**Background**

We sell low-priced toys through mail order and toy chains, which reopen our prices every year. We need a caged nano quadcopter, ready to fly, for first-time pilots aged eight and up. They fly in living rooms, hit walls and ceilings, and land hard. Our 2.4 GHz hand transmitter and USB charging lead exist already and stay as they are.

**Goals**

- Fly for 8 minutes on one charge.
- Bump a wall or ceiling at 1 m/s with the rotors running, with nothing touching the blades.
- Take level landings at 10 g.
- Let a family change propellers and guard at home without tools.
- Let the pilot tell nose from tail in flight.
- Serve later as the body of a version with a camera in the nose.

**Constraints**

- Volume is 100,000 a year. This is a cheap product, so every piece and every minute of handwork counts.
- No more than 100 mm across and 40 mm high, measured over everything.
- No more than 20 g at take-off. There is no payload.
- Control must hold at 20 m indoors.
- The charging lead gives 5 V through a two-way Molex PicoBlade plug, 1.25 mm pitch.
- Use is in dry rooms only.
- Toy safety to EN 71-1 and EN 62115.
- The maker is a contract manufacturer of toys and small appliances. It has a toolroom, plastics moulding, metal pressing, printing, electronics assembly and packing lines. Its regular suppliers cover die castings, springs, turned parts, textiles, batteries, motors, cut sheet goods and fasteners.

---

**Eight minutes out of twenty grams**

Flight time is the hardest line in the brief, so I start there. Hover power grows with mass to the power 1.5. The 20 g limit is therefore a ceiling, and I set myself 17 g.

Four fixed-pitch rotors, two turning each way, steer by speed alone and need no linkage. At 17 g each lifts 0.017 × 9.81 / 4 = 0.042 N.

The 100 mm limit would admit 35 mm rotors with their guard. They would need about 14% less ideal power than 30 mm ones. But for the same lift, torque grows with diameter. I estimate 0.17 mN m in hover at 30 mm, so 35 mm would take 0.20 mN m, which is all that a 6 × 13 mm coreless motor gives continuously. The guard's bars would also be about 15% longer and bend some 1.5 times as far. Gears would cure the torque but add wheels, shafts and bearings to a cheap toy. I choose 30 mm rotors, pressed straight onto the motor shafts.

Hover should take about 36,000 rpm. The motor reaches 51,000 rpm at 0.34 mN m, its peak. Lift goes with speed squared, so full power gives (51/36)² = 2.0 times the weight, and I expect about 1.6 times on a half-spent cell. Two bronze sleeves inside each motor carry the shaft, so the airframe needs no bearings.

A blocked motor would draw 3.7 V / 1.74 Ω = 2.1 A. Four of them would trip the cell's 5 A protection, so the controller holds each to 0.8 A. That makes 3.2 A in all, against the 3.9 A that a 130 mAh, 30C cell can give.

**A cell between four motors**

If the motors stood on top of the board, the craft would be about 44 mm high. I hang them in pods beside the cell instead, and the height comes to 35.6 mm.

The cell is 25 × 15 × 6.5 mm. Laid lengthwise it would reach 12.5 mm fore and aft, into the space of the antenna and under the pins of the charge socket. Laid crosswise it leaves both ends free, and two cheeks widen the body to 29 mm to take it. Foam tape holds it under the board. A 4 mm foam bed, squeezed to 3.1 mm, supports it from below and gives as it swells.

The body is two ABS shells parted at z = 18.8 mm. ABS is stiff, takes cement and fills a 0.9 mm wall. At this volume injection moulding is the only sensible process, and it shapes the parts:

- Draft is 1° on the rails under the belly and about 0.6° on the pods.
- Pod windows and cheek straps form where the two mould halves shut on each other at 3° or more, so they need no slides.
- Only the nose of the lower shell needs a slide.

Each motor stands on ledges and is gripped by three crush ribs on a 5.8 mm circle. The upper shell's cap traps it with 0.15 mm to spare. Each motor turns roughly 0.3 W into heat in hover, so the pods have windows and the cheeks and belly have vents. Dry rooms allow that.

Four 1.2 × 5 mm screws close the shells and clamp the board between them.

The nose has an open lens seat, closed here by a cemented plug. A camera can take the plug's place later, if it fits the room behind the seat.

**Keeping walls off the blades**

Closed ducts are the obvious guard. Four of them, 10 mm high with a 32 mm bore and 0.9 mm walls, weigh about 3.9 g in ABS. My cage and legs together weigh 2.1 g. Ducts would bring the craft to 20.4 g before it had feet, and they leave the top open to the ceiling.

So I draw an open lattice: one ring of 85 mm and a dome over each rotor, moulded in one piece of polypropylene, which bends where ABS would crack. The ring's bar is 1.4 mm. The hoops are bands on edge, 0.95 mm thick and up to 2.0 mm deep, because depth is what stiffens them. At blade height the hoops are the nearest bars, and they clear the blade tips by little more than 2 mm. So the hoops, not the ring, decide when a bump reaches the blades. The parting line runs along the middle of the bars, so a two-plate mould is enough.

Legs moulded onto the cage would need side slides all round a 36 mm deep mould. I make them separate. A leg is a polypropylene bracket with a collar that grips the motor cap, two prongs that snap under the arm, a foot, and a clip for the ring. One mould makes all four.

In a 10 g landing each foot takes 0.0186 × 98.1 / 4 = 0.46 N, acting 2.4 mm outboard of the 1.2 mm post. If the post carried all of it, the stress would be 0.46 × 2.4 / 0.17 mm³, plus 0.4 MPa direct, or about 7 MPa. Polypropylene yields near 30 MPa. The upward load enters the body through the two prongs, 0.23 N each. They sit on the far side of the cap from the foot, so the collar's grip must also take a tilting moment of nearly 6 N mm.

The propellers are PA6, which fills a 0.22 mm tip. Clockwise blades and their arms carry one pip, anticlockwise ones two, so that the pairs can be told apart.

**Wires, switch and radio**

The X-shaped board reaches into the four arms, so each motor's leads only climb a duct to their pads. The slide switch is rated at 50 mA and works a transistor that carries the motor current. By itself it would let a child start the motors during charging, so a diode on the board takes the charging lead's 5 V to the transistor's gate and holds it off, wherever the switch stands. The antenna is roughly a quarter wave of solid wire, hung as a U in the nose, 2.7 mm clear of the cell. Lamps shine through holes in the seam, blue in front and red behind.

**From bench to first hover**

1. The plug and the foam bed go into the lower shell.
2. Board, cell and motors, wired on the bench, drop in together.
3. The cell's plus lead is threaded out through one cheek vent, through a strap and in again. It is soldered last, so the board is live only when it is in place.
4. The upper shell and screws follow, then the legs, which must pass over the caps before the propellers go on.
5. The propellers are pressed on, and the ring is pinched into its four clips at about 3 N each. After a trial hover the inspection sticker goes on the belly.

At home the cage comes off first, then a propeller. Changing the soldered cell is a workshop job.

**Against the brief**

- **Flight time: missed.** The pieces add up to 18.6 g: motors 5.6, cell 4.0, shells and plug 4.7, cage and legs 2.1, board 1.4, propellers 0.4, the rest 0.4. Hover then takes about 4.3 W, and 0.13 Ah × 3.7 V / 4.3 W gives 6.7 minutes to empty. At 17 g it would be about 7.7 minutes, but that needs walls under 0.9 mm, which may not fill. Before release the craft needs a cell of the present size and weight with at least 130 mAh × 8 / 6.7 = 155 mAh, at 25C to give the same 3.9 A; a supplier has yet to show one, and a flight must prove the time. A larger cell of the present kind won't do: to lift itself as well it would need about 172 mAh and weigh 4.0 × 172 / 130 = 5.3 g, which makes 19.9 g before the cheeks are widened for it.
- **Mass: met**, 18.6 g against the limit of 20 g, though 1.6 g over my own aim. Full-power lift falls to about 1.8 times the weight, and hover torque rises to about 0.19 mN m, close to the motor's continuous 0.20. Both torques are estimates, so the windings' temperature must be measured over a full flight before release.
- **Size: met**, 86.7 mm across the ring clips, where 100 mm is allowed, and 35.6 mm high, where 40 mm is.
- **Bumps: to be tested.** I estimate that the blades stay clear up to 3 N on the ring between clips, a bump at 1.1 m/s, and up to 1.4 m/s flat against a ceiling. The cross bars over the hubs are the weak spot, at about 1.5 N. A firm finger will push them onto the turning rotor. If that blocks it, the controller stops the motors after half a second. That is too late for a child's finger, and stiffer bars wouldn't keep it out, since it also fits between the struts and in from below. Before release the blades' edges and tips must be made thicker and rounder until a strike at full speed doesn't break the skin; a test on a dummy finger has to show it, and it may cost some lift.
- **Landing at 10 g: to be tested.** The posts see about 7 MPa at most, but I have not worked out the prongs and the collar's grip under the tilting moment.
- **Change without tools:** no fastener is in the way. The pull-off forces are to be tested.
- **Nose from tail:** lamps are fitted. Their visibility is to be tested.
- **Camera version:** the seat is ready, but the room behind it is still to be tested with a camera.
- **Range, with the existing transmitter: to be tested.** I estimate 25 m.
- **Charging plug: met**, by a two-way Molex PicoBlade socket at 1.25 mm.
- **EN 71-1 and EN 62115: missed**, as long as a turning blade can hurt a finger; what has to be done stands under bumps. The rest is to be tested. I expect a question about motors that start during charging, so the test must also show that the lead's 5 V holds them off.
- **Price: not costed.** The craft needs seven moulds, and twelve wires are soldered to its board. Moulds, pieces and minutes of handwork have yet to be priced, before release.

The two changes needed before release are not in the model yet: it still has the 130 mAh cell and the thin blade edges and tips.

design.py (build123d, millimetres) builds the pieces and their assembly, and ends with product, the parts list, where each made piece names the folder of its shop programs. Its other words: bodies: what moves as one, the first standing still; joins: how the copies of a body hold; joints: a tree, each at 0 in the pose drawn; holds_by: the pair that keeps a setting, or hand, or load; flexible: thin and springy; stops: copies that meet at the end of a range; cables: drawn only; order: each copy with the way it comes from, and how far; show: about six seconds of the product at work; in_place: wound, tied or threaded where it sits; yearly: how many are made in a year; spec: the ratings, loads, sizes and flows of such a product; drives: what moves each axis; balances: it walks, flies, swims or balances. Part 1 of 2:

FILE: design.py
"""X4 Nano Cage: a toy quadcopter in a lattice guard. The nose points to -y, the feet stand on z = 0."""

from functools import cache
from math import cos, radians, sin, sqrt, tan

from build123d import *
from build123d import SkipClean


# Rotor axes. In a pod's own frame x points outboard and the motor stands on the z axis.
PITCH = 33
POD_AT = PITCH / sqrt(2)
ROTORS = ("front left", "rear left", "rear right", "front right")
POD_ANGLES = (-45, 45, 135, 225)
BLADE_ANGLES = (20, -6, 100, -6)
PODS = [Rot(0, 0, angle) * Pos(POD_AT, 0, 0) for angle in POD_ANGLES]

# Shells
WALL = 0.9  # the least that fills in ABS
DRAFT, RIB_DRAFT, SHUT_OFF = 1, 0.65, 3
INSIDE_R = 0.5
SEAM = 18.8
BELLY = 6.5
FLOOR = BELLY + WALL
TUB_X = 6.6
TUB = ((BELLY, 12.2, 13.3), (SEAM, 12.6, 14.4))  # height, half length at the rails and on the middle line
TUB_ROOM = ((FLOOR, 7.85, 10.4, 11.45, 12.45), (SEAM + 1, 8.1, 10.8, 11.95, 13.55))  # height, half width, half lengths
RAIL = ((6.2, 13.2), (7.5, 12.9), (9.0, 11.5))  # its rear half at the seam
RAIL_BOTTOM = 5.7
# A cheek is a bowl that rises from its rail and swells into the two arms. Height, reach on the middle line, and the outline from there to the rail
CHEEK = (
    (6.6, 8.5, ((8.45, 1.5), (8.35, 2.8), (8.2, 3.9), (7.95, 4.8), (7.6, 5.6))),
    (8.0, 11.1, ((11.0, 2.5), (10.6, 4.6), (9.9, 6.2), (8.9, 7.6), (7.6, 8.9))),
    (9.8, 14.05, ((13.95, 3.1), (13.3, 5.8), (11.9, 7.9), (10.0, 9.7), (7.6, 11.3))),
    (12.2, 14.27, ((14.25, 3.3), (13.95, 6.1), (12.65, 8.4), (10.5, 10.4), (7.6, 11.95))),
    (15.3, 14.34, ((14.32, 3.3), (14.1, 6.2), (12.85, 8.6), (10.8, 10.7), (7.6, 12.3))),
    (SEAM, 14.42, ((14.4, 3.3), (14.23, 6.25), (13.0, 8.75), (11.0, 10.9), (7.6, 12.5))),
)
CHEEK_ROOM = (  # as CHEEK; it keeps clear of the screws
    (7.6, 7.6, ((7.55, 1.5), (7.5, 2.7), (7.4, 3.6), (7.25, 4.3), (7.0, 4.9))),
    (8.7, 10.45, ((10.35, 2.2), (10.0, 4.1), (9.35, 5.5), (8.3, 6.6), (7.0, 7.4))),
    (10.3, 13.05, ((13.0, 2.9), (12.5, 5.4), (11.3, 7.2), (9.3, 8.0), (7.0, 8.5))),
    (12.4, 13.35, ((13.33, 3.2), (13.05, 5.8), (11.85, 7.55), (9.55, 8.15), (7.0, 8.65))),
    (15.8, 13.43, ((13.41, 3.2), (13.2, 5.9), (12.0, 7.68), (9.6, 8.25), (7.0, 8.75))),
    (SEAM + 1, 13.53, ((13.51, 3.2), (13.35, 5.95), (12.12, 7.8), (9.66, 8.36), (7.0, 8.86))),
)
CHEEK_VENT = ((10.0, 2.9), (13.2, 3.2), (11.5, 8.1), (10.0, 7.3))
STRAP_X, STRAP_R, STRAP_BOTTOM, STRAP_W = 11.65, 2.1, 6.1, 1.6
SLOT_PITCH, SLOT_L, SLOT_W, SLOTS = 4.6, 10.2, 1.3, 5
ARM = ((-2.6, 2.25, 20.4), (-5.2, 2.35, 20.5), (-8.6, 3.75, 22.15), (-12.8, 5.0, 22.7))  # place, half width, top
ARM_BOTTOM, ARM_WALL = 14.8, 1.0
SPINE = (TUB[1], (20.8, 12.1, 13.7), (22.5, 11.1, 12.5), (23.5, 9.7, 10.7))  # as TUB
SHOULDER = (  # height, front half; the tail mirrors the nose
    (SEAM, (*RAIL, (13.2, 8.4), (14.4, 6.3))),
    (20.8, ((6.25, 12.6), (7.5, 12.2), (9.0, 10.8), (12.6, 7.7), (13.7, 5.7))),
    (22.7, ((6.3, 11.3), (7.5, 10.8), (9.0, 9.4), (11.4, 6.6), (12.3, 4.7))),
    (24.1, ((6.35, 9.6), (7.5, 9.0), (8.6, 7.8), (9.6, 5.6), (10.0, 3.8))),
)
CANOPY_ROOM = ((SEAM - 1, 13.55, 6.1, 11.9, 13.6), (20.6, 12.7, 5.4, 11.15, 12.7), (21.7, 11.9, 4.8, 10.45, 11.9), (22.35, 11.2, 4.3, 9.7, 10.9))
SHOULDER_ROOM = ((21.8, ((7.2, 9.2), (8.4, 8.4), (10.5, 5.7), (11.4, 4.0))), (22.9, ((7.35, 8.6), (8.3, 7.9), (9.8, 5.4), (10.4, 3.7))))
EYE_X, EYE_D = 7.6, 1.2
CHARGE_EYE_X = -4.5
PORT_Y, HOOD_Y, PORT_PLAY = 12.5, 11.5, 0.1
PIP_D, PIP_PITCH, ARM_PIP_AT, BLADE_PIP_AT = 0.9, 1.2, -8.9, 3.2  # one pip on the blades and arms of A, two on those of B

# Nose
LENS_Z = 13.8
PAD_W, PAD_BOTTOM, PAD_FRONT = 7.1, 9.9, -14.9
BEZEL_D, BEZEL_FRONT = 6.9, -15.4
PLUG_D, PLUG_BOSS_D, PLUG_STEM_D, PINHOLE_D = 5.5, 4.6, 4.0, 0.9
PLUG_SEAT = -14.6

# Pods
POD_R, POD_FOOT, POD_FOOT_R, POD_FLOOR = 3.8, 5.8, 3.3, 7.8
BAND_R, BAND_BOTTOM = 4.15, 14.8
BORE_R, CAP_BORE_R, CAP_GAP = 3.02, 3.08, 0.15
CRUSH, CRUSH_W, CRUSH_TOP, CRUSH_ANGLES = 0.1, 0.55, 15.8, (0, 150, -150)  # three ribs grip the motor
WINDOW_W, WINDOW_AT, WINDOW_TOP = 2.3, 2.66, 14.65  # its flat leans outward from the sill, where the mould's halves shut
TAB_ANGLE, TAB_BOTTOM, TAB_PLAY = 94, 16.3, 0.2
DUCT_W, DUCT_AT, DUCT_BOTTOM = 3.3, -4.9, 8.3
CHANNEL_W, CHANNEL_AT, CHANNEL_KNEE = 1.4, -4.0, 9.85
CATCH_W, CATCH_AT = 5.0, -5.2
CAP = ((BAND_R, SEAM), (4.1, 21.6), (4.02, 22.95), (3.5, 23.75), (2.4, 24.0))
SHAFT_HOLE_D = 2.4

# Screws: thread-forming 1.2 x 5
SCREW_AT, SCREW_SEAT, SCREW_D, SCREW_L = -8.6, 15.9, 1.2, 5
PILOT_D, CLEAR_D, RECESS_D, BOSS_D = 0.95, 1.5, 2.6, 3.0

# Motors: coreless 6 x 13
MOTOR_D, MOTOR_L, MOTOR_Z = 6, 13, 9.9
SHAFT_D, SHAFT_OUT = 0.8, 4.7
END_CAP_H, CAN_WALL, CRIMP_W = 1.1, 0.3, 0.6
SUPPORT_D, SUPPORT_Z, BEARING_D, BEARING_L = 2.1, 3.6, 1.6, 1.2
MAGNET_D, MAGNET_L = 4.2, 8

# Propellers
ROTOR_D, ROTOR_Z = 30, 26.9
HUB_D, HUB_BOTTOM, HUB_TOP = 3.2, 24.4, 29.8
HUB_BORE, HUB_FLATS = 0.9, 0.7  # three flats in the bore are crushed by the 0.8 mm shaft
BLADE = (  # radius, chord, thickness, angle; it thins to a fine tip
    (1.0, 2.3, 0.8, 27), (3.5, 3.5, 0.72, 24), (6.5, 4.8, 0.66, 20), (9.5, 4.9, 0.6, 17),
    (12, 4.0, 0.54, 16), (13.6, 2.9, 0.44, 15), (14.6, 1.7, 0.32, 14), (ROTOR_D / 2, 0.5, 0.22, 14),
)
# Place on the chord from its middle, and the heights of back and face as shares of the thickness
AEROFOIL = ((0.47, 0.38, 0.25), (0.38, 0.6, 0.32), (0.15, 0.7, 0.3), (-0.2, 0.64, 0.3), (-0.42, 0.42, 0.26))

# Cage: one quarter, mirrored about its diagonal
RING_D, RING_BAR, RING_Z = 85, 1.4, 21.3
RING_R = (RING_D - RING_BAR) / 2
CROWN_AT, CROWN_R, CROWN_Z, CROWN_BAR = 16.7, 12.8, 35.1, 1.0
HOOP_BAR, STRUT_BAR, BRACE_BAR = 0.95, 0.9, 0.88  # no bar thinner than fills
HOOP_FOOT, STRUT_FOOT, BRACE_FOOT, CROWN_STEP, CRANK_AT = 54, 55.5, 69, 22.5, 7.6
HOOP = ((20.0, 34.8, 22.4), (13.0, 34.4, 25.4), (7.3, 31.8, 27.5), (1.4, 24.2, 29.5), (0.3, 17.4, 30.4), (1.4, 10.9, 30.9), (5.1, 5.1, 30.9))
HOOP_DEPTHS = (1.15, 1.7, 2.0, 2.0, 1.6, 1.35, 1.35, 1.5, 1.6, 1.6, 1.55, 1.5)  # the hoop is a band on edge; at even steps from its foot to its middle
STRUT_BEND = 12
STRUT_KNEE, BRACE_KNEE, SPUR_KNEE = (23.1, 32.6, 31.0), (11.4, 35.7, 24.9), (3.0, 23.0, 32.6)
BEAD_D, BEAD_L = 2.4, 1.0

# Legs
LEG_BAR, POST_AT, FOOT_R = 1.2, 6.0, 2.4
LEG_BOW = ((11.9, 6.1), (13.1, 9.3), (15.4, 12.7), (17.6, 15.9), (18.3, 17.7))
STAY_Z, STAY_BAR, STAY_ROOT, STAY_FLARE = 19.3, 1.1, 2.0, 4
COLLAR_R, COLLAR_WALL, COLLAR_Z, COLLAR_TOP = 4.25, 0.73, 19.0, 21.9
COLLAR_SHIFT, STEP_AT, STEP_TOP = -0.35, 0.2, 21.2  # its outside is set inboard, where it steps down and runs into the prongs
COLLAR_GRIP, GRIP_W, GRIP_ANGLES = 0.15, 0.6, (0, 100, -100)  # three ribs in the bore squeeze the cap
HEEL_W, HEEL_Z = 3.4, 18.0
PRONG_GAP, PRONG_TIP, BARB, CATCH_GAP = CATCH_W + 0.1, 11.4, 0.6, 0.1
PRONG_EDGE, PRONG_KNEE, PRONG_END, PRONG_BLEND = -2.2, 14.4, -2.9, 1.5
CLIP_AT, CLIP_R, CLIP_W, CLIP_FOOT = RING_R - POD_AT, 1.55, 2.8, 2.5
CLIP_MOUTH, CLIP_SLOT = 1.15, 1.7  # each jaw gives 0.125 at 2.5 N and stays under its yield

# Board, cell and what is soldered on
BOARD_Z, BOARD_T = 17.5, 0.8
BOARD_TOP = BOARD_Z + BOARD_T
BOARD_X, BOARD_Y, BOARD_SIDE, BOARD_END, BOARD_CORNER = 13.2, 11.15, 5.4, 7.1, 0.6
BOARD_ARM = ((-10.9, 3.15), (-5.1, 1.2))  # place, half width
BOARD_BOW = (3.0, 12.7)  # nose and tail reach out, for the antenna and the socket
NOTCH_X, NOTCH_W = -11.7, 3.6  # for the cell's leads
PINS, PIN_D, PIN_HOLE_D = ((-5.9, -9.6), (5.9, 9.6)), 0.9, 1.1
MOTOR_PAD_AT, LEAD_GAP, LEAD_D = -6.1, 1.4, 0.5
PLUS_SIDES = (-1, 1, -1, 1)  # of each arm
CELL_PAD_X, CELL_PAD_PITCH = -6.2, 1.9  # minus, thermistor and plus, in a row along y
MINUS_LEAD_D, PLUS_LEAD_D = 0.8, 1.3  # both 26 AWG; the plus lead runs outside and has the thicker insulation
ANTENNA_X, ANTENNA_Y, ANTENNA_W, ANTENNA_TIP = -3.8, -10.6, 9, 16.5  # a U of wire that hangs in the nose
ANTENNA_D, ANTENNA_HOLE_D = 0.8, 0.7  # solid 26 AWG, insulated
SWITCH_X, SWITCH_TRAVEL, SWITCH_PEGS = 11.0, 1.5, ((0.33, -1.5), (0.33, 1.5))
KNOB_L = 3  # it stands 1.2 proud of the shell
SOCKET_Y, SOCKET_W, SOCKET_L, SOCKET_H, SOCKET_PITCH = 11.0, 4.25, 5.5, 3.5, 1.25  # its mouth stands 1 proud of the tail
POUCH_L, CELL_W, CELL_T, CELL_EDGE = 23, 15, 6.5, 2
PROTECTION_L, PROTECTION_W, PROTECTION_T, PROTECTION_Y, PROTECTION_Z = 2, 9, 3.5, -1.7, 0.8  # the protection board, taped on the pouch's end
CELL_L = POUCH_L + PROTECTION_L
FOAM_L, FOAM_W, FOAM_T, FOAM_CORNER = 16, 10, 0.5, 1
CELL_Z = BOARD_Z - FOAM_T - CELL_T
PROTECTION_TOP = CELL_Z + PROTECTION_Z + PROTECTION_T
BED_L, BED_W, BED_T = 14, 12, 4  # squeezed to 3.1 under the new cell, to 2.45 when that has swollen by a tenth
# The slack of the plus lead hangs out of the front vent of the right cheek, passes the strap and goes in again at the rear vent
LEAD_LOOP = ((-11.15, -4.7, CELL_Z + PROTECTION_Z), (-11.15, -4.7, 9.3), (-11.9, -3.5, 6.8), (-11.8, -1.1, 7.7), (-11.8, 1.1, 7.7), (-11.45, 3.2, 6.4), (-11.2, 5.2, 8.3))
LEAD_RISE = ((-11.4, 5.2, 14.4), (-12.45, 1.1, 16.7), (-12.45, 1.1, 20.0), (-9.8, 1.6, 20.5))  # past the protection board, through the notch and over the parts
LEAD_BEND = 1.6
STICKER_D, STICKER_T, STICKER_Y = 10.4, 0.1, 2.0

UP = (Align.CENTER, Align.CENTER, Align.MIN)


def polar(radius, angle, z, centre=0):
    return (centre + radius * cos(radians(angle)), centre + radius * sin(radians(angle)), z)


def in_pod(k, x, y, z):
    """A point of pod k's frame in the product's."""
    return (PODS[k] * Pos(x, y, z)).position


def figure(plane, points, radius=0):
    """A polygon with rounded corners."""
    with BuildSketch(plane) as sketch:
        Polygon(*points, align=None)
        if radius:
            fillet(sketch.vertices(), radius)
    return sketch.sketch


def level(z):
    return Plane.XY.offset(z)


def both_ends(half):
    """An outline from its half on one side of the x axis."""
    return [*half, *((x, -y) for x, y in reversed(half))]


def even_spline(points, tangents=None):
    """A curve that takes one step from point to point, so that a loft pairs the points of its sections."""
    return Edge.make_spline(points, tangents, parameters=list(range(len(points))), scale=False)


def bowed_plan(z, corner, tip, side=()):
    """A plan with bowed nose and tail, and the given corners along each side."""
    with BuildSketch(level(z)) as sketch:
        with BuildLine():
            for way in (1, -1):
                x = 6 if side else TUB_X
                ThreePointArc((-way * x, way * corner), (0, way * tip), (way * x, way * corner))
                Polyline(*((way * a, way * b) for a, b in both_ends([(x, corner), *side])))
        make_face()
    return sketch.sketch


def cheek_plan(half):
    with BuildLine() as plan:
        outline = even_spline([*(Vector(p.X, -p.Y, p.Z) for p in half[:0:-1]), *half])
        add(outline)
        Line(outline @ 0, outline @ 1)
    return Face(plan.wire())


def arm_section(x, half, z_open, z_back, radius):
    """The section of half an arm: open at the seam, rounded at its back."""
    lean = abs(z_back - z_open) * tan(radians(2 * DRAFT))
    with BuildSketch(Plane.YZ.offset(x)) as sketch:
        Polygon((-half, z_open), (half, z_open), (half - lean, z_back), (lean - half, z_back), align=None)
        fillet([v for v in sketch.vertices() if abs(v.Y - z_back) < 1e-6], radius)
    return sketch.sketch


def sector(z, angle, reach=6):
    """A wedge on the outboard side of a pod."""
    return figure(level(z), [(0, 0), polar(reach, -angle / 2, 0)[:2], (reach, 0), polar(reach, angle / 2, 0)[:2]])


def turned(points, *fillets):
    """A body of revolution about z; fillets are (point, radius)."""
    with BuildPart() as part:
        with BuildSketch(Plane.XZ) as sketch:
            Polygon(*points, align=None)
            for point, radius in fillets:
                fillet(sketch.vertices().sort_by_distance(point)[0], radius)
        revolve(axis=Axis.Z)
    return part.part


def bar(path, d, seam=(0, 0, 1)):
    """A round bar along a path."""
    way = path % 0
    with BuildPart() as part:
        with BuildSketch(Plane(path @ 0, x_dir=Vector(seam) - way * way.dot(Vector(seam)), z_dir=way)):
            Circle(d / 2)
        sweep(path=path, transition=Transition.RIGHT)
    return part.part


def pips(count, height):
    """A row of small cones along x; they pair a propeller with its motor."""
    with BuildPart() as row:
        with Locations(*((k * PIP_PITCH, 0) for k in range(count))):
            Cone(PIP_D / 2, PIP_D / 3, height, align=UP)
    return row.part


def cheeks(rows):
    """Both cheeks. The corners between the rows are cut twice, so that the loft flows and keeps its draft."""
    rows = [[Vector(x, y, z) for x, y in ((reach, 0), *half)] for z, reach, half in rows]
    for _ in range(2):
        rows = [rows[0], *([p + (q - p) * share for p, q in zip(a, b)] for a, b in zip(rows, rows[1:]) for share in (0.25, 0.75)), rows[-1]]
    with BuildPart() as cheek:
        loft([cheek_plan(row) for row in (rows[0], *rows[3:-3], rows[-1])])
    return [cheek.part, cheek.part.mirror(Plane.YZ)]


def rail():
    """One of the two keels that frame nose and belly."""
    with BuildPart() as part:
        with BuildSketch(level(SEAM)):
            with BuildLine():
                for way in (1, -1):
                    ThreePointArc(*((x, way * y) for x, y in RAIL))
                for x, y in RAIL[::2]:
                    Line((x, -y), (x, y))
            make_face()
        extrude(amount=SEAM - RAIL_BOTTOM, dir=(0, 0, -1), taper=DRAFT)
        fillet(part.edges().group_by(Axis.Z)[0].sort_by(SortBy.LENGTH)[:2], 1.1)
    return part.part


def strap(radius, width, top, taper=0):
    """The loop under a cheek."""
    with BuildPart() as part:
        with BuildSketch(Plane.XZ):
            with Locations((STRAP_X, STRAP_BOTTOM + STRAP_R)):
                Circle(radius)
                Rectangle(2 * radius, top - STRAP_BOTTOM - STRAP_R, align=(Align.CENTER, Align.MIN))
        extrude(amount=width, both=True)
        flare = (top - STRAP_BOTTOM) * tan(radians(taper))
        extrude(figure(Plane.YZ, [(-width / 2, STRAP_BOTTOM - 0.1), (width / 2, STRAP_BOTTOM - 0.1), (width / 2 + flare, top + 0.1), (-width / 2 - flare, top + 0.1)]), 2 * STRAP_X, dir=(1, 0, 0), mode=Mode.INTERSECT)
    return part.part


def slope(x, z):
    """What lies inboard of and under a line that falls from a point at 45 degrees."""
    with BuildPart() as wedge:
        extrude(figure(Plane.XZ, [(x - 1, z + 1), (x - 1, z - 6), (x + 6, z - 6)]), 3, both=True)
    return wedge.part


def tab_outline(play=0):
    """The tab of the motor cap, or with play its notch in the pod."""
    with BuildPart() as tab:
        extrude(sector(TAB_BOTTOM - 1, TAB_ANGLE + 30 * play), 4.3)
        with Locations((0, 0, TAB_BOTTOM - 1)):
            Cone(BAND_R + 0.02, BAND_R + 0.4, 4.5, align=UP, mode=Mode.INTERSECT)
        extrude(arm_section(0, 3.2 + play, SEAM + 2, TAB_BOTTOM - play, 1 + play), 5, dir=(1, 0, 0), mode=Mode.INTERSECT)
    return tab.part


def lower_arm():
    """Arm, wire duct and motor pod from outside."""
    with BuildPart() as catch:  # the leg's barbs hook under it
        with BuildSketch(level(SEAM)):
            with Locations((CATCH_AT, 0)):
                RectangleRounded(3, CATCH_W, 0.4, align=(Align.MIN, Align.CENTER))
        extrude(amount=ARM_BOTTOM + 0.05 - SEAM, taper=RIB_DRAFT)
    with BuildPart() as duct:
        with BuildSketch(level(DUCT_BOTTOM)):
            with Locations((DUCT_AT, 0)):
                RectangleRounded(4.4, DUCT_W, 0.9, align=(Align.MIN, Align.CENTER))
        extrude(amount=BOARD_Z - DUCT_BOTTOM, taper=-RIB_DRAFT)
        fillet(duct.edges().group_by(Axis.Z)[0], 0.3)
    with BuildPart() as band:
        add(turned([(0, BAND_BOTTOM), (BAND_R - 0.05, BAND_BOTTOM), (BAND_R, SEAM), (0, SEAM)], ((BAND_R, BAND_BOTTOM), 0.2)))
        extrude(sector(BAND_BOTTOM, TAB_ANGLE + 2), 5, mode=Mode.SUBTRACT)
    with BuildPart() as arm:
        add(turned([(0, POD_FOOT), (POD_R - 0.03, POD_FOOT), (POD_R + 0.1, SEAM), (0, SEAM)], ((POD_R, POD_FOOT), POD_FOOT_R)))
        add([band.part, duct.part, catch.part])
        loft([arm_section(x, half, SEAM, ARM_BOTTOM + 0.1, min(0.75 * half, 3.2)) for x, half, _ in ARM])
    return arm.part


def window_lean(z):
    return WINDOW_AT + (z - POD_FLOOR) * tan(radians(SHUT_OFF))


def windows():
    """The two windows of a pod; each runs out in a flat under its sill."""
    side = [(WINDOW_W / 2, 2), (WINDOW_W / 2, 3.1), (1.6, 3.8), (1.6, 4.5)]
    with BuildPart() as cuts:
        extrude(figure(level(WINDOW_TOP), [*side, *((-x, y) for x, y in reversed(side))]), WINDOW_TOP - POD_FOOT + 1, dir=(0, 0, -1), taper=-RIB_DRAFT)
        split(bisect_by=Plane((0, WINDOW_AT, POD_FLOOR), z_dir=(0, 1, -tan(radians(SHUT_OFF)))))
        mirror(about=Plane.XZ)
    return cuts.part


def lower_arm_room():
    """The motor's bore, the room for its leads, their channel and the hollow of the arm."""
    with BuildPart() as rib:
        for z, width in ((MOTOR_Z - 0.5, CRUSH_W), (CRUSH_TOP, CRUSH_W - 0.15)):  # its flanks have draft, its crest none
            with BuildSketch(level(z)):
                with Locations((MOTOR_D / 2 - CRUSH, 0)):
                    Rectangle(0.6, width, align=(Align.MIN, Align.CENTER))
        loft()
        split(bisect_by=Plane((MOTOR_D / 2, 0, CRUSH_TOP - 0.9), z_dir=(-3, 0, 1)), keep=Keep.BOTTOM)
    with BuildPart() as channel:
        with BuildSketch(level(POD_FLOOR + 0.3)):
            with Locations((CHANNEL_AT, 0)):
                RectangleRounded(2.6, CHANNEL_W, 0.3, align=(Align.MIN, Align.CENTER))
        extrude(amount=SEAM - POD_FLOOR, taper=-RIB_DRAFT)
        add(slope(CHANNEL_AT, CHANNEL_KNEE), mode=Mode.SUBTRACT)
    with BuildPart() as reveals:  # the flats behind the two windows
        for z, width, y in ((POD_FLOOR, WINDOW_W + 0.3, WINDOW_AT), (WINDOW_TOP, WINDOW_W + 0.45, window_lean(WINDOW_TOP)), (SEAM + 1, WINDOW_W + 0.55, window_lean(WINDOW_TOP) + 0.06)):
            with BuildSketch(level(z)):
                Rectangle(width, 2 * y)
        loft(ruled=True)
    with BuildPart() as room:
        loft([arm_section(x, half - WALL, SEAM + 1, ARM_BOTTOM + 0.5 + WALL, 0.3) for x, half, _ in ARM], ruled=True)
        with Locations((SCREW_AT + RECESS_D / 2 + WALL, 0, BOARD_Z)):
            Box(8, 12, 4, align=(Align.MAX, Align.CENTER, Align.MAX), mode=Mode.SUBTRACT)
        corner = (POD_R - WALL - 0.05, POD_FOOT + WALL)
        add(turned([(0, POD_FOOT + WALL), corner, (POD_R - WALL, MOTOR_Z), (BORE_R, MOTOR_Z), (BORE_R + 0.082, SEAM - 0.4), (BORE_R + 0.22, SEAM), (BORE_R + 0.22, SEAM + 1), (0, SEAM + 1)],
                   (corner, POD_FOOT_R - WALL - 0.2)))
        with BuildSketch(level(MOTOR_Z)):  # three ledges under the motor
            with Locations((2.9, 0), (-2.7, 1.6), (-2.7, -1.6)):
                Rectangle(1.8, 1.2)
        extrude(amount=POD_FOOT - MOTOR_Z, taper=-DRAFT, mode=Mode.SUBTRACT)
        with Locations(*(Rot(0, 0, angle) for angle in CRUSH_ANGLES)):
            add(rib.part, mode=Mode.SUBTRACT)
        add([channel.part, reveals.part, tab_outline(TAB_PLAY)])
        add(windows(), mode=Mode.SUBTRACT)
    return room.part


def lower_arm_openings():
    """Two windows, the hole in the pod's foot, and the screw's recess."""
    with BuildPart() as cuts:
        add(windows())
        with Locations((0, 0, POD_FOOT - 1)):
            Cylinder(0.6, 3, align=UP)
        with Locations((SCREW_AT, 0, 0)):
            add(turned([(0, 8), (RECESS_D / 2 + 0.08, 8), (RECESS_D / 2, SCREW_SEAT), (CLEAR_D / 2, SCREW_SEAT), (CLEAR_D / 2, BOARD_TOP), (0, BOARD_TOP)]))
    return cuts.part


def nose_pad(end, back):
    """The flat round the lens, from the seam to a height; back: how far its end leans in."""
    with BuildPart() as pad:
        loft([figure(level(z), [(-x, PAD_FRONT + y), (x, PAD_FRONT + y), (x + 0.8, y - 12.7), (-x - 0.8, y - 12.7)], 0.3)
              for z, x, y in ((SEAM, PAD_W / 2 + 0.06, 0), (end, PAD_W / 2 - 0.06, back))])
    return pad.part


def on_lens(y):
    return Plane((0, y, LENS_Z), x_dir=(1, 0, 0), z_dir=(0, -1, 0))


@cache
def lower_hull():
    with BuildPart() as tub:
        loft([bowed_plan(*row) for row in TUB])
        fillet(tub.edges().group_by(Axis.Z)[0].sort_by(SortBy.LENGTH)[:2], 0.9)
    with BuildPart() as bezel:
        with BuildSketch(on_lens(PAD_FRONT + 0.5)):
            Circle(BEZEL_D / 2)
        extrude(amount=PAD_FRONT + 0.5 - BEZEL_FRONT)
        fillet(bezel.edges().sort_by(Axis.Y)[0], 0.25)
    with BuildPart() as hull:
        add([tub.part, *cheeks(CHEEK), nose_pad(PAD_BOTTOM, 0.12), bezel.part])
        for side in (rail(), strap(STRAP_R, STRAP_W, 10.9)):
            add([side, side.mirror(Plane.YZ)])
        with Locations(*PODS):
            add(lower_arm())
    return hull.part


def eyes():
    """The LEDs shine through four holes in the seam, the charge lamp through a fifth at the tail."""
    with BuildPart() as holes:
        with Locations(*((x, y, SEAM) for x in (-EYE_X, EYE_X) for y in (-12.6, 12.6)), (CHARGE_EYE_X, 12.6, SEAM)):
            Cylinder(EYE_D / 2, 3.4, rotation=(90, 0, 45))
    return holes.part


def ports():
    """Openings for the switch's knob and for the charge socket, whose body the two shells hold."""
    with BuildPart() as holes:
        with BuildSketch(Plane.YZ.offset(SWITCH_X + 1.5)):
            with Locations((0, SEAM + 0.1)):
                RectangleRounded(7, 2.8, 0.8)
        extrude(amount=3)
        with Locations((0, PORT_Y, BOARD_TOP - PORT_PLAY)):
            Box(SOCKET_W + 3 * PORT_PLAY, 5.6, SOCKET_H + 2 * PORT_PLAY, align=UP)
    return holes.part


@cache
def lower_room():
    with BuildPart() as room:
        loft([bowed_plan(z, corner, tip, [(x, y)]) for z, x, y, corner, tip in TUB_ROOM])
        fillet(room.edges().group_by(Axis.Z)[0], INSIDE_R)
        add(cheeks(CHEEK_ROOM))
        well = strap(STRAP_R - WALL, STRAP_W + 0.2, 12, SHUT_OFF + 1)
        add([well, well.mirror(Plane.YZ)])
        with Locations(*PODS):
            add(lower_arm_room())
        # two posts with pins carry the board
        for x, y in PINS:
            with BuildSketch(level(BOARD_Z)):
                with Locations((x, 1.16 * y)):
                    SlotOverall(4.2, 1.1, rotation=90)
            extrude(amount=FLOOR - BOARD_Z - 0.5, taper=-RIB_DRAFT, mode=Mode.SUBTRACT)
            with Locations((x, y, 0)):
                add(turned([(0, BOARD_Z), (PIN_D / 2, BOARD_Z), (PIN_D / 2, BOARD_TOP), (0.25, BOARD_TOP + 0.35), (0, BOARD_TOP + 0.35)]), mode=Mode.SUBTRACT)
        add([eyes(), ports()])
    return room.part


@cache
def lower_openings():
    with BuildPart() as cuts:
        with BuildSketch(level(BELLY - 0.5)):
            with GridLocations(0, SLOT_PITCH, 1, SLOTS):
                SlotOverall(SLOT_L, SLOT_W)
        extrude(amount=WALL + 1)
        for sx in (1, -1):
            for sy in (1, -1):
                extrude(figure(level(7), [(sx * x, sy * y) for x, y in CHEEK_VENT], 0.8), 4.9, dir=(0, 0, 1))
        with Locations(*PODS):
            add(lower_arm_openings())
    return cuts.part


def nose_bore():
    with BuildPart() as bore:
        with Locations(on_lens(PLUG_SEAT)):
            Cylinder(PLUG_D / 2 + 0.15, 2, align=UP)
            Cylinder(PLUG_STEM_D / 2, 6)
    return bore.part


def make_lower_shell():
    with BuildPart() as shell:
        add(lower_hull())
        add(lower_openings(), mode=Mode.SUBTRACT)
        add(lower_room(), mode=Mode.SUBTRACT)
        add(nose_bore(), mode=Mode.SUBTRACT)
    return shell.part


def upper_arm():
    """Arm and motor cap from outside, with the tab that closes the pod's notch."""
    with BuildPart() as tab:
        add(turned([(CAP_BORE_R + 0.11, TAB_BOTTOM - 0.5), (BAND_R - 0.04, TAB_BOTTOM - 0.5), (BAND_R, SEAM), (CAP_BORE_R + 0.07, SEAM)]))
        add(tab_outline(), mode=Mode.INTERSECT)
    with BuildPart() as arm:
        add(turned([(0, SEAM), *CAP, (0, CAP[-1][1])], (CAP[1], 4), (CAP[2], 2), (CAP[3], 1), (CAP[4], 0.8)))
        add(tab.part)
        loft([arm_section(x, half, SEAM, top, 0.55 * half) for x, half, top in ARM])
    return arm.part


def upper_arm_room():
    top = MOTOR_Z + MOTOR_L + CAP_GAP
    with BuildPart() as room:
        loft([arm_section(x, half - ARM_WALL, SEAM - 1, z - ARM_WALL, 0.45 * (half - ARM_WALL)) for x, half, z in ARM])
        add(turned([(0, SEAM - 0.3), (CAP_BORE_R, SEAM - 0.3), (CAP_BORE_R + 0.07, SEAM), (CAP_BORE_R, top), (0, top)], ((CAP_BORE_R, top), 0.45)))
    return room.part


def upper_arm_openings():
    with BuildPart() as cuts:
        with Locations((0, 0, MOTOR_Z + MOTOR_L - 1)):
            Cylinder(SHAFT_HOLE_D / 2, 3, align=UP)
        with BuildSketch(level(22.4)):
            with GridLocations(0, 6.5, 1, 2):
                RectangleRounded(1.9, 1.9, 0.2)
        extrude(amount=2)
    return cuts.part


@cache
def upper_hull():
    with BuildPart() as shoulder:
        loft([figure(level(z), both_ends(half), 0.4) for z, half in SHOULDER])
    with BuildPart() as hood:  # over the charge socket
        with BuildSketch(level(SEAM)):
            with Locations((0, HOOD_Y)):
                RectangleRounded(SOCKET_W + 2.6, 4.8, 0.5)
        extrude(amount=SOCKET_H + 0.95, taper=2 * DRAFT)
    with BuildPart() as hull:
        loft([bowed_plan(*row) for row in SPINE])
        add([shoulder.part, shoulder.part.mirror(Plane.YZ), nose_pad(21.3, 2), hood.part])  # the pad runs out steeply, so that its lip fills
        with Locations(*PODS):
            add(upper_arm())
        for k, pod in enumerate(PODS):
            with Locations(pod * Pos(ARM_PIP_AT, 0, 21.9) * Rot(0, 0, 180)):
                add(pips(1 + k % 2, 0.85))
    return hull.part


@cache
def upper_room():
    with BuildPart() as room:
        loft([figure(level(z), both_ends(half), 0.4) for z, half in SHOULDER_ROOM])
        mirror(about=Plane.YZ)
        loft([bowed_plan(z, corner, tip, [(x, y)]) for z, x, y, corner, tip in CANOPY_ROOM])
        with Locations(*PODS):
            add(upper_arm_room())
        add([eyes(), ports()])
    return room.part


@cache
def upper_openings():
    with BuildPart() as cuts:
        with Locations(*PODS):
            add(upper_arm_openings())
    return cuts.part


@cache
def upper_bosses():
    """They press the board down and take the screws."""
    with BuildPart() as boss:
        Cone(BOSS_D / 2, BOSS_D / 2 + 0.035, 4, align=UP)
        split(bisect_by=Plane((0, 0, 3.15), z_dir=(0.35, 0, 1)), keep=Keep.BOTTOM)
    with BuildPart() as bosses:
        with Locations(*PODS), Locations((SCREW_AT, 0, BOARD_TOP)):
            add(boss.part)
    return bosses.part


@cache
def pilot_holes():
    floor = SCREW_SEAT + SCREW_L + 0.55
    with BuildPart() as holes:
        with Locations(*PODS), Locations((SCREW_AT, 0, 0)):
            add(turned([(0, BOARD_TOP - 0.2), (PILOT_D / 2 + 0.3, BOARD_TOP - 0.2), (PILOT_D / 2, BOARD_TOP + 0.15), (PILOT_D / 2, floor - 0.4), (0.15, floor), (0, floor)]))
    return holes.part


def make_upper_shell():
    with BuildPart() as shell:
        add(upper_hull())
        add(upper_openings(), mode=Mode.SUBTRACT)
        add(upper_room(), mode=Mode.SUBTRACT)
        add(upper_bosses())
        add(pilot_holes(), mode=Mode.SUBTRACT)
    return shell.part


def make_nose_plug():
    """A dummy lens."""
    stem = PLUG_STEM_D / 2 - 0.1
    with BuildPart() as plug:
        with BuildSketch(Plane.XZ) as sketch:
            Polygon((PINHOLE_D / 2, 1.6), (PINHOLE_D / 2, 0.7), (stem - WALL, 0.7), (stem - WALL + 0.05, -2), (stem - 0.3, -2), (stem, -1.7), (stem, 0),
                    (PLUG_D / 2, 0), (PLUG_D / 2, 0.9), (PLUG_BOSS_D / 2, 0.9), (PLUG_BOSS_D / 2 - 0.05, 1.6), align=None)
            fillet(sketch.vertices().sort_by_distance((PLUG_BOSS_D / 2, 1.6))[0], 0.35)
            fillet(sketch.vertices().sort_by_distance((PLUG_D / 2, 0.9))[0], 0.2)
        revolve(axis=Axis.Z)
    return plug.part


def cage_bars():
    """Centre line and thickness of each bar of a dome: crown, hoop, long and short struts, braces and cross bars."""
    swap = lambda points: [(y, x, z) for x, y, z in points]
    crown = lambda steps: polar(CROWN_R, 45 + steps * CROWN_STEP, CROWN_Z, CROWN_AT)
    foot = polar(RING_R, HOOP_FOOT, RING_Z)
    strut = [polar(RING_R - 0.4, STRUT_FOOT, RING_Z + 0.15), STRUT_KNEE, crown(1)]
    arcs = (([crown(0), crown(4), crown(8)], CROWN_BAR), ([HOOP[3], SPUR_KNEE, crown(5)], STRUT_BAR), ([polar(RING_R, BRACE_FOOT, RING_Z), BRACE_KNEE, HOOP[2]], BRACE_BAR))
    cross = [crown(4.9), (CROWN_AT - CRANK_AT, CROWN_AT, CROWN_Z), (CROWN_AT + CRANK_AT, CROWN_AT, CROWN_Z), crown(-3.1)]
    with BuildLine():
        bars = [(Spline(foot, *HOOP, *swap([foot, *HOOP[:-1]])[::-1]), HOOP_BAR)]
        bars += [(ThreePointArc(*side), d) for points, d in arcs for side in (points, swap(points))]
        bars += [(FilletPolyline(*side, radius=STRUT_BEND), STRUT_BAR) for side in (strut, swap(strut))]
        bars += [(Polyline(*side), BRACE_BAR) for side in (cross, swap(cross))]
    return bars


def band(path, thickness, depths):
    """A flat band that stands on edge along a path."""
    with BuildPart() as part:
        for k, depth in enumerate(depths):
            place = k / (len(depths) - 1)
            with BuildSketch(Plane(path @ place, x_dir=Vector(0, 0, 1).cross(path % place), z_dir=path % place)):
                SlotOverall(depth, thickness, rotation=90)
        loft()
    return part.part


@cache
def cage_quarter():
    """A quarter of the ring with its two beads and its dome, whose hoop runs into its neighbours' over the x and y axes."""
    with BuildPart() as bead:
        Cylinder(BEAD_D / 2, BEAD_L, rotation=(0, -90, 0))
        chamfer(bead.edges().filter_by(GeomType.CIRCLE), 0.25)
    hoop, *bars = cage_bars()
    with SkipClean(), BuildPart() as quarter:
        add(band(*hoop, [*HOOP_DEPTHS, *HOOP_DEPTHS[-2::-1]]), clean=False)
        for path, d in bars:
            add(bar(path, d), clean=False)
        add(Solid.make_box(RING_D, RING_D, RING_D), mode=Mode.INTERSECT, clean=False)
        add(bar(Edge.make_circle(RING_R, level(RING_Z), 0, 90), RING_BAR, (0, 0, -1)), clean=False)
        with Locations(Rot(0, 0, -45) * Pos(0, RING_R - 0.05, RING_Z)), GridLocations(CLIP_W + BEAD_L + 0.3, 0, 2, 1):
            add(bead.part, clean=False)
    return quarter.part


def make_cage():
    quarter = cage_quarter()
    with SkipClean(), BuildPart() as cage:
        with PolarLocations(0, 4):
            add(quarter, clean=False)
    return cage.part


def collar_bore(bottom=PRONG_TIP - 1):
    """It narrows upward like the cap. Its three ribs grip the cap up to the collar's top, the outboard one from the heel, so that the leg cannot rock."""
    flare = (COLLAR_Z - bottom) * tan(radians(DRAFT))
    with BuildPart() as bore:
        with BuildSketch(level(bottom)):
            Circle(COLLAR_R + flare)
        extrude(amount=COLLAR_TOP + 1 - bottom, taper=DRAFT)
        for angle in GRIP_ANGLES:
            foot = COLLAR_Z if angle else HEEL_Z
            with BuildSketch(level(foot).rotated((0, 0, angle))):
                with Locations((BAND_R - COLLAR_GRIP, 0)):
                    Rectangle(1, GRIP_W, align=(Align.MIN, Align.CENTER))
            extrude(amount=COLLAR_TOP + 1 - foot, taper=-DRAFT, mode=Mode.SUBTRACT)
    return bore.part


def saddle(length=5):
    """The room for the arm between the prongs. Their barbs ride down over it on long ramps and catch under it."""
    half, catch, top = PRONG_GAP / 2, ARM_BOTTOM + 0.05 - CATCH_GAP, ARM[1][2]
    side = [(half + 0.4, PRONG_TIP - 1), (half - BARB, catch - 0.6), (half - BARB, catch), (half, catch), (half, top)]
    with BuildPart() as room:
        with BuildSketch(Plane.YZ.offset(-2)) as sketch:
            Polygon(*side, *((-y, z) for y, z in reversed(side)), align=None)
            fillet(sketch.vertices().group_by(Axis.Y)[-1], 1.2)
        extrude(amount=-length, taper=-DRAFT / 2)
    return room.part


@cache
def leg_frame():
    """The leg before its collar is bored."""
    outer = COLLAR_R + COLLAR_WALL - COLLAR_SHIFT
    foot_z = FOOT_R + LEG_BAR / 2
    with BuildLine(Plane.XZ) as loop:
        Line((POST_AT, COLLAR_TOP), (POST_AT, foot_z))
        foot = CenterArc((POST_AT + FOOT_R, foot_z), FOOT_R, 180, 163)
        Spline(foot @ 1, *LEG_BOW, (CLIP_AT, STAY_Z + 0.1), tangents=(foot % 1, (0, 1)))
    with BuildPart() as brow:
        with Locations((COLLAR_SHIFT, 0)):
            add(turned([(0, COLLAR_Z), (outer, COLLAR_Z), (outer, COLLAR_TOP), (0, COLLAR_TOP)], ((outer, COLLAR_TOP), 0.3)))
        split(bisect_by=Plane((STEP_AT, 0, COLLAR_TOP), z_dir=(1, 0, -0.5)))
    with BuildPart() as side_view:
        edge = {(PRONG_END, PRONG_TIP): 0.6, (PRONG_EDGE - 0.1, PRONG_KNEE): 8, (PRONG_EDGE, COLLAR_Z): PRONG_BLEND}  # corner: radius
        with BuildSketch(Plane.XZ) as sketch:
            Polygon((CATCH_AT, PRONG_TIP), *edge, (outer, COLLAR_Z), (outer, COLLAR_TOP + 1), (CATCH_AT, COLLAR_TOP + 1), align=None)
            for corner, radius in edge.items():
                fillet(sketch.vertices().sort_by_distance(corner)[0], radius)
        extrude(amount=outer + 1, both=True)
        with Locations((0, 0, HEEL_Z)):
            Box(outer, HEEL_W, COLLAR_TOP - HEEL_Z, align=(Align.MIN, Align.CENTER, Align.MIN))
    with BuildPart() as collar:
        with Locations((COLLAR_SHIFT, 0)):
            add(turned([(0, PRONG_TIP - 1), (outer - 0.7, PRONG_TIP - 1), (outer, PRONG_KNEE), (outer, STEP_TOP), (0, STEP_TOP)], ((outer, PRONG_KNEE), 12), ((outer, STEP_TOP), 0.7)))
        add(brow.part)
        add(side_view.part, mode=Mode.INTERSECT)
    with BuildPart() as stay:
        for x, depth in ((POST_AT, STAY_ROOT), (POST_AT + STAY_FLARE, STAY_BAR + 0.1), (CLIP_AT - 0.4, STAY_BAR + 0.05)):
            with BuildSketch(Plane.YZ.offset(x)):
                with Locations((0, STAY_Z)):
                    Ellipse(depth / 2, STAY_BAR / 2, rotation=90)
        loft(ruled=True)
    with BuildPart() as clip:
        with BuildSketch(Plane.XZ) as sketch:
            with Locations((CLIP_AT, RING_Z)):
                Circle(CLIP_R)
                Trapezoid(2 * CLIP_R - 0.1, CLIP_FOOT, 76, align=(Align.CENTER, Align.MIN), rotation=180)
                Circle(RING_BAR / 2 + 0.01, mode=Mode.SUBTRACT)
                side = [(0.3, -CLIP_SLOT), (0.4, -0.4), (CLIP_MOUTH / 2, 0), (CLIP_MOUTH / 2, 0.7), (1.0, 1.7)]
                Polygon(*side, *((-x, z) for x, z in reversed(side)), align=None, mode=Mode.SUBTRACT)
        extrude(amount=CLIP_W / 2, both=True)
    with BuildPart() as leg:
        add(collar.part)
        add(bar(loop.wire(), LEG_BAR, (0, 1, 0)))
        with Locations((POST_AT, 0, COLLAR_Z - 0.2)):
            Box(2, 0.9, COLLAR_TOP - COLLAR_Z + 0.1, align=(Align.MAX, Align.CENTER, Align.MIN))
        add(stay.part)
        add(clip.part)
    return leg.part


def make_leg():
    with BuildPart() as leg:
        add(leg_frame())
        add([collar_bore(), saddle()], mode=Mode.SUBTRACT)
    return leg.part


def blade_section(radius, chord, thickness, angle):
    """An aerofoil with a round nose and a thin tail; the leading edge is the higher one."""
    back = [(place * chord, high * thickness) for place, high, _ in AEROFOIL]
    face = [(place * chord, -low * thickness) for place, _, low in reversed(AEROFOIL)]
    sides = ([*back, (-chord / 2, 0), face[0]], [*face, (chord / 2, 0), back[0]])
    with BuildSketch(Plane.YZ.offset(radius).rotated((angle, 0, 0))) as sketch:
        with BuildLine():
            add([even_spline(side) for side in sides])
        make_face()
    return sketch.sketch


def rotor_body(pip_count):
    """Hub and blades for the anticlockwise sense; the blades lie along x at z = 0."""
    low, top, floor = HUB_BOTTOM - ROTOR_Z, HUB_TOP - ROTOR_Z, MOTOR_Z + MOTOR_L + SHAFT_OUT - ROTOR_Z
    with BuildPart() as blade:
        loft([blade_section(*row) for row in BLADE])
        with Locations((BLADE_PIP_AT, 0, 0.1)):
            add(pips(pip_count, 0.6))
    with BuildPart() as bore:
        with BuildSketch(level(low)):
            Circle(HUB_BORE / 2)
            RegularPolygon(HUB_FLATS / 2, 3, major_radius=False, mode=Mode.INTERSECT)
        extrude(amount=floor - low)
        add(turned([(0, low), (HUB_FLATS / 2 + 0.3, low), (HUB_FLATS / 2 - 0.05, low + 0.35), (0, low + 0.35)]))
    with BuildPart() as propeller:
        add(turned([(0, low), (HUB_D / 2, low), (HUB_D / 2, top), (0, top)], ((HUB_D / 2, top), 1.4)))
        with PolarLocations(0, 2):
            add(blade.part)
        add(bore.part, mode=Mode.SUBTRACT)
    return propeller.part


def make_propeller_a():
    """Turns clockwise from above."""
    with BuildPart() as propeller:
        mirror(rotor_body(1), about=Plane.XZ)
    return propeller.part


def make_propeller_b():
    """Turns anticlockwise from above."""
    with BuildPart() as propeller:
        add(rotor_body(2))
    return propeller.part


def board_outline():
    """Corners of the X-shaped board, anticlockwise."""
    points = []
    for k, angle in enumerate(POD_ANGLES):
        arm = [tuple(in_pod(k, x, y, 0))[:2] for x, y in both_ends([(x, -half) for x, half in BOARD_ARM])]
        sx, sy = (1 if v > 0 else -1 for v in arm[1])
        side, end = (sx * BOARD_X, sy * BOARD_SIDE), (sx * BOARD_END, sy * BOARD_Y)
        bow = (sx * BOARD_BOW[0], sy * BOARD_BOW[1])
        points += [bow, end, *arm[1:], side] if sx != sy else [side, *arm[:-1], end, bow]
        if sx < 0 < sy:
            points += both_ends([(-BOARD_X, NOTCH_W / 2), (NOTCH_X, NOTCH_W / 2)])
    return points


def board_holes():
    holes = [(*tuple(in_pod(k, SCREW_AT, 0, 0))[:2], CLEAR_D) for k in range(4)]
    return holes + [(x, y, PIN_HOLE_D) for x, y in PINS]


def part_holes():
    """For the switch's pegs, the socket's pins and the antenna."""
    pegs, pins = [(SWITCH_X + x, y, 0.9) for x, y in SWITCH_PEGS], [(side * SOCKET_PITCH / 2, SOCKET_Y, 0.5) for side in (-1, 1)]
    return [*pegs, *pins, (ANTENNA_X, ANTENNA_Y, ANTENNA_HOLE_D)]


def make_control_board():
    with BuildPart() as board:
        extrude(figure(Plane.XY, board_outline(), BOARD_CORNER), BOARD_T, dir=(0, 0, 1))
        for x, y, d in board_holes() + part_holes():
            with Locations((x, y, BOARD_T)):
                Hole(d / 2)
    return board.part


def make_cell_bed():
    """Soft foam between the flat floor and the cell: it takes landings and gives as the cell swells."""
    with BuildPart() as bed:
        with BuildSketch():
            RectangleRounded(BED_L, BED_W, FOAM_CORNER)
        extrude(amount=BED_T)
    return bed.part


def make_foam_pad():
    """Double-sided foam tape; it holds the cell under the board."""
    with BuildPart() as pad:
        with BuildSketch():
            RectangleRounded(FOAM_L, FOAM_W, FOAM_CORNER)
        extrude(amount=FOAM_T)
    return pad.part


def make_sticker():
    with BuildPart() as sticker:
        Cylinder(STICKER_D / 2, STICKER_T, align=UP)
    return sticker.part


def make_motor_can():
    """The steel can with the central support for magnet and bearings."""
    r, top = MOTOR_D / 2, MOTOR_L
    with BuildPart() as can:
        add(turned([(r, END_CAP_H), (r, top), (BEARING_D / 2, top), (BEARING_D / 2, SUPPORT_Z), (SUPPORT_D / 2, SUPPORT_Z), (SUPPORT_D / 2, top - 0.6),
                    (r - CAN_WALL, top - 0.6), (r - CAN_WALL, END_CAP_H)], ((r, top), 0.4)))
        with Locations((0, 0, END_CAP_H)), GridLocations(0, MOTOR_D, 1, 2):  # two crimps hold the end cap
            Box(CRIMP_W, CAN_WALL, CRIMP_W, align=UP, mode=Mode.SUBTRACT)
    return can.part


def make_motor_end_cap():
    """It carries two brush leaves, which lie on the commutator."""
    r = MOTOR_D / 2
    with BuildPart() as cap:
        add(turned([(0, 0), (r, 0), (r, END_CAP_H), (r - CAN_WALL, END_CAP_H), (r - CAN_WALL, 2.1), (2.1, 2.1), (2.1, 0.8), (0, 0.8)], ((r, 0), 0.15)))
        with PolarLocations(0.7, 2), Locations((0, 0.9, 1.2)):
            Box(0.15, 2.6, 0.7, align=UP)
    return cap.part


def make_motor_magnet():
    with BuildPart() as magnet:
        Cylinder(MAGNET_D / 2, MAGNET_L, align=UP)
        Hole(SUPPORT_D / 2)
    return magnet.part

def make_motor_bearing():
    with BuildPart() as bearing:
        Cylinder(BEARING_D / 2, BEARING_L, align=UP)
        Hole(SHAFT_D / 2 + 0.015)
    return bearing.part


def make_motor_rotor():
    """Commutator, flange, self-supporting winding and shaft."""
    s, tip = SHAFT_D / 2, MOTOR_L + SHAFT_OUT
    with BuildPart() as rotor:
        add(turned([(0, 0.85), (0.6, 0.85), (0.6, 2.4), (2.58, 2.4), (2.58, 11.8), (2.25, 11.8), (2.25, 3.0), (0.8, 3.0), (0.8, SUPPORT_Z - 0.05), (s, SUPPORT_Z - 0.05),
                    (s, tip - 0.1), (s - 0.1, tip), (0, tip)]))
    return rotor.part


def make_cell():
    """The pouch, with its protection board and thermistor at the -x end."""
    with BuildPart() as protection:
        with Locations((-CELL_L / 2, PROTECTION_Y, PROTECTION_Z)):
            Box(PROTECTION_L + 2 * CELL_EDGE, PROTECTION_W, PROTECTION_T, align=(Align.MIN, Align.CENTER, Align.MIN))
        fillet(protection.edges(), 0.5)
    with BuildPart() as cell:
        with Locations((PROTECTION_L / 2, 0, 0)):
            Box(POUCH_L, CELL_W, CELL_T, align=UP)
        fillet(cell.edges(), CELL_EDGE)
        add(protection.part)
    return cell.part


def make_plus_lead():
    """From the protection board round the loop, through the notch and onto its pad on top of the board."""
    pad = [(CELL_PAD_X + x, CELL_PAD_PITCH, BOARD_TOP + PLUS_LEAD_D / 2) for x in (-1, 0.6)]
    with BuildLine() as path:
        FilletPolyline(*LEAD_LOOP, *LEAD_RISE, *pad, radius=LEAD_BEND)
    return bar(path.wire(), PLUS_LEAD_D, (1, 0, 0))


def make_switch_case():
    """MSK-12C02, on the pads of a C&K PCM12; the knob points along +x."""
    with BuildPart() as case:
        with Locations((0.3, 0, 0)):
            Box(2.6, 6.7, 1.4, align=UP)
        with Locations((0.3, 0, 0.2)):
            Box(2.0, 3 + SWITCH_TRAVEL, 1.0, align=UP, mode=Mode.SUBTRACT)
        with Locations((1.4, 0, 0.25)):
            Box(1, SWITCH_TRAVEL + 1.5, 0.9, align=UP, mode=Mode.SUBTRACT)
        with Locations(*((x, y, -0.5) for x, y in SWITCH_PEGS)):
            Cylinder(0.375, 0.5, align=UP)
    return case.part


def make_switch_knob():
    with BuildPart() as knob:
        with Locations((0.3, 0, 0.23)):
            Box(1.94, 3, 0.94, align=UP)
        with Locations((1.1, 0, 0.3)):
            Box(KNOB_L + 0.5, 1.3, 0.8, align=(Align.MIN, Align.CENTER, Align.MIN))
        chamfer(knob.edges().filter_by(Axis.Z).group_by(Axis.X)[-1], 0.2)
    return knob.part


def make_charge_socket():
    """Mates with a Molex PicoBlade plug, two ways at 1.25 mm; the mouth points along +y."""
    with BuildPart() as socket:
        with Locations((0, SOCKET_L / 2 - 1.05, 0)):
            Box(SOCKET_W, SOCKET_L, SOCKET_H, align=UP)
        with Locations((0, SOCKET_L - 2.55, 0.45)):
            Box(SOCKET_W - 0.9, 3, SOCKET_H - 0.9, align=UP, mode=Mode.SUBTRACT)
        with Locations((0, SOCKET_L - 2.55, SOCKET_H - 1)):
            Box(1.6, 3, 1, align=UP, mode=Mode.SUBTRACT)
        with Locations((0, 2.4, 1.5)), GridLocations(SOCKET_PITCH, 0, 2, 1):
            Box(0.32, 2.2, 0.32)
        with Locations((0, 0, -2.3)), GridLocations(SOCKET_PITCH, 0, 2, 1):
            Box(0.32, 0.32, 2.3, align=UP)
    return socket.part


def make_screw():
    with BuildPart() as screw:
        add(turned([(0, -SCREW_L), (0.1, -SCREW_L), (SCREW_D / 2, 0.96 - SCREW_L), (SCREW_D / 2, 0), (1.15, 0), (1.15, 1), (0, 1)], ((1.15, 1), 0.45)))
        with BuildSketch(level(1)):
            Rectangle(1.3, 0.3)
            Rectangle(0.3, 1.3)
        extrude(amount=-0.55, mode=Mode.SUBTRACT)
    return screw.part


if __name__ == "__main__":
    leg, screw, propeller_a, propeller_b = make_leg(), make_screw(), make_propeller_a(), make_propeller_b()
    can, end_cap, magnet, bearing, rotor = make_motor_can(), make_motor_end_cap(), make_motor_magnet(), make_motor_bearing(), make_motor_rotor()
    motors = [pod * Pos(0, 0, MOTOR_Z) for pod in PODS]
    hubs = [Pos(in_pod(k, 0, 0, ROTOR_Z)) * Rot(0, 0, angle) for k, angle in enumerate(BLADE_ANGLES)]
    assembly = Compound(children=[
        Location() * make_lower_shell(),  # Lower shell-1
        Location() * make_upper_shell(),  # Upper shell-1
        on_lens(PLUG_SEAT).location * make_nose_plug(),  # Nose plug-1
        Location() * make_cage(),  # Cage-1
        *[pod * leg for pod in PODS],  # Leg
        *[hub * propeller_a for hub in hubs[0::2]],  # Propeller A
        *[hub * propeller_b for hub in hubs[1::2]],  # Propeller B
        *[motor * can for motor in motors],  # Motor can
        *[motor * end_cap for motor in motors],  # Motor end cap
        *[motor * Pos(0, 0, SUPPORT_Z) * magnet for motor in motors],  # Motor magnet
        *[motor * Pos(0, 0, z) * bearing for motor in motors for z in (SUPPORT_Z, MOTOR_L - BEARING_L)],  # Motor bearing
        *[motor * rotor for motor in motors],  # Motor rotor
        Pos(0, 0, BOARD_Z) * make_control_board(),  # Control board-1
        Pos(SWITCH_X, 0, BOARD_TOP) * make_switch_case(),  # Switch case-1
        Pos(SWITCH_X, SWITCH_TRAVEL / 2, BOARD_TOP) * make_switch_knob(),  # Switch knob-1
        Pos(0, SOCKET_Y, BOARD_TOP) * make_charge_socket(),  # Charge socket-1
        Pos(0, 0, CELL_Z) * make_cell(),  # Cell-1
        Location() * make_plus_lead(),  # Plus lead-1
        Pos(0, 0, FLOOR) * make_cell_bed(),  # Cell bed-1
        Pos(0, 0, CELL_Z + CELL_T) * make_foam_pad(),  # Foam pad-1
        Pos(0, STICKER_Y, BELLY - STICKER_T) * make_sticker(),  # Sticker-1
        *[pod * Pos(SCREW_AT, 0, SCREW_SEAT) * Rot(180, 0, 0) * screw for pod in PODS],  # Screw
    ])

MOTOR = "coreless DC motor 6 x 13, 3.7 V 2.8 W, 1.74 ohm, 51000 rpm under load"
MOTOR_LIMIT_A = 0.8
SWITCH = "slide switch MSK-12C02 with 3 mm knob, 12 V 50 mA"
CELL = "lithium polymer cell 651523, 3.7 V 130 mAh 30C, 25 long with protection circuit (opens at 5 A) and 10k thermistor"
WHITE, LIME, BLACK = "#eeeef2 plastic", "#a6ce39 plastic", "black plastic"
PROPELLERS = ("Propeller A-1", "Propeller B-1", "Propeller A-2", "Propeller B-2")
SENSES = (-1, 1, -1, 1)
LEAD_COLOURS = (("red", "blue"), ("white", "black"))  # plus and minus of a clockwise and an anticlockwise motor
ABOVE, BELOW = [0, 0, 1], [0, 0, -1]
FLIGHT = ((1, (1, 1, 1, 1)), (1.2, (3, 3, 3, 3)), (1.2, (4, 2, 4, 2)), (1.2, (2, 4, 4, 2)), (1, (1, 1, 1, 1)))


def four(name):
    return [f"{name}-{k}" for k in range(1, 5)]


def motor_parts(k):
    return [*(f"Motor {part}-{k + 1}" for part in ("can", "end cap", "magnet", "rotor")), f"Motor bearing-{2 * k + 1}", f"Motor bearing-{2 * k + 2}"]


def lead(d, colour, way):
    return {"d": d, "finish": f"{colour} plastic", "through": [["airframe", list(point), list(heading)] for point, heading in way]}


def motor_lead(k, pole):
    """From the end cap round the pod's foot, up the duct and onto its pad."""
    side, inboard = (0.5 - pole) * PLUS_SIDES[k] * LEAD_GAP, -in_pod(k, 0, 0, 0).normalized()
    duct, pad = CHANNEL_AT + 0.5, BOARD_TOP + LEAD_D / 2 + 0.02
    way = [((0.4, 0.45 * side, MOTOR_Z), BELOW), ((-1.15, 0.45 * side, MOTOR_Z - 1.5), inboard), ((duct, 0.45 * side, MOTOR_Z + 0.9), ABOVE), ((duct, 0.45 * side, pad - 1.7), ABOVE),
           ((duct - 1.7, 0.9 * side, pad), inboard), ((MOTOR_PAD_AT, side, pad), inboard)]
    return lead(LEAD_D, LEAD_COLOURS[k % 2][pole], [(in_pod(k, *point), heading) for point, heading in way])


def cell_lead(row, d, colour):
    """From the protection board up through the notch, and in an arch over the parts to its pad on top of the board."""
    x, y, inboard = NOTCH_X - 0.7, row * CELL_PAD_PITCH, (1, 0, 0)
    pad, bend = BOARD_TOP + d / 2 + 0.02, 3 * MINUS_LEAD_D
    return lead(d, colour, [((x + 0.4, row, PROTECTION_TOP), ABOVE), ((x, row, BOARD_Z + 0.2), ABOVE), ((x + bend, 1.2 * row, BOARD_Z + 0.2 + bend), (1, 0.2 * row, 0)),
                            ((CELL_PAD_X + 0.4, y, pad), inboard), ((CELL_PAD_X + 0.8, y, pad), inboard)])


def antenna():
    """A quarter wave: from its hole in the board down to the floor, across the nose and up again to its free tip."""
    left, right, across = ANTENNA_X, ANTENNA_X + ANTENNA_W, (1, 0, 0)
    low, bend = FLOOR + ANTENNA_D / 2 + 0.02, 3 * ANTENNA_D
    way = [(left, BOARD_Z, BELOW), (left, low + bend, BELOW), (left + bend, low, across), (right - bend, low, across), (right, low + bend, ABOVE), (right, ANTENNA_TIP, ABOVE)]
    return lead(ANTENNA_D, "white", [((x, ANTENNA_Y, z), heading) for x, z, heading in way])


def spin(step):
    turns = map(sum, zip(*(turns for _, turns in FLIGHT[:step + 1])))
    return {"move": {name: 360 * sense * n for name, sense, n in zip(ROTORS, SENSES, turns)}, "seconds": FLIGHT[step][0], "steady": True}


product = {
    "name": "X4 Nano Cage toy quadcopter",
    "yearly": 100000,
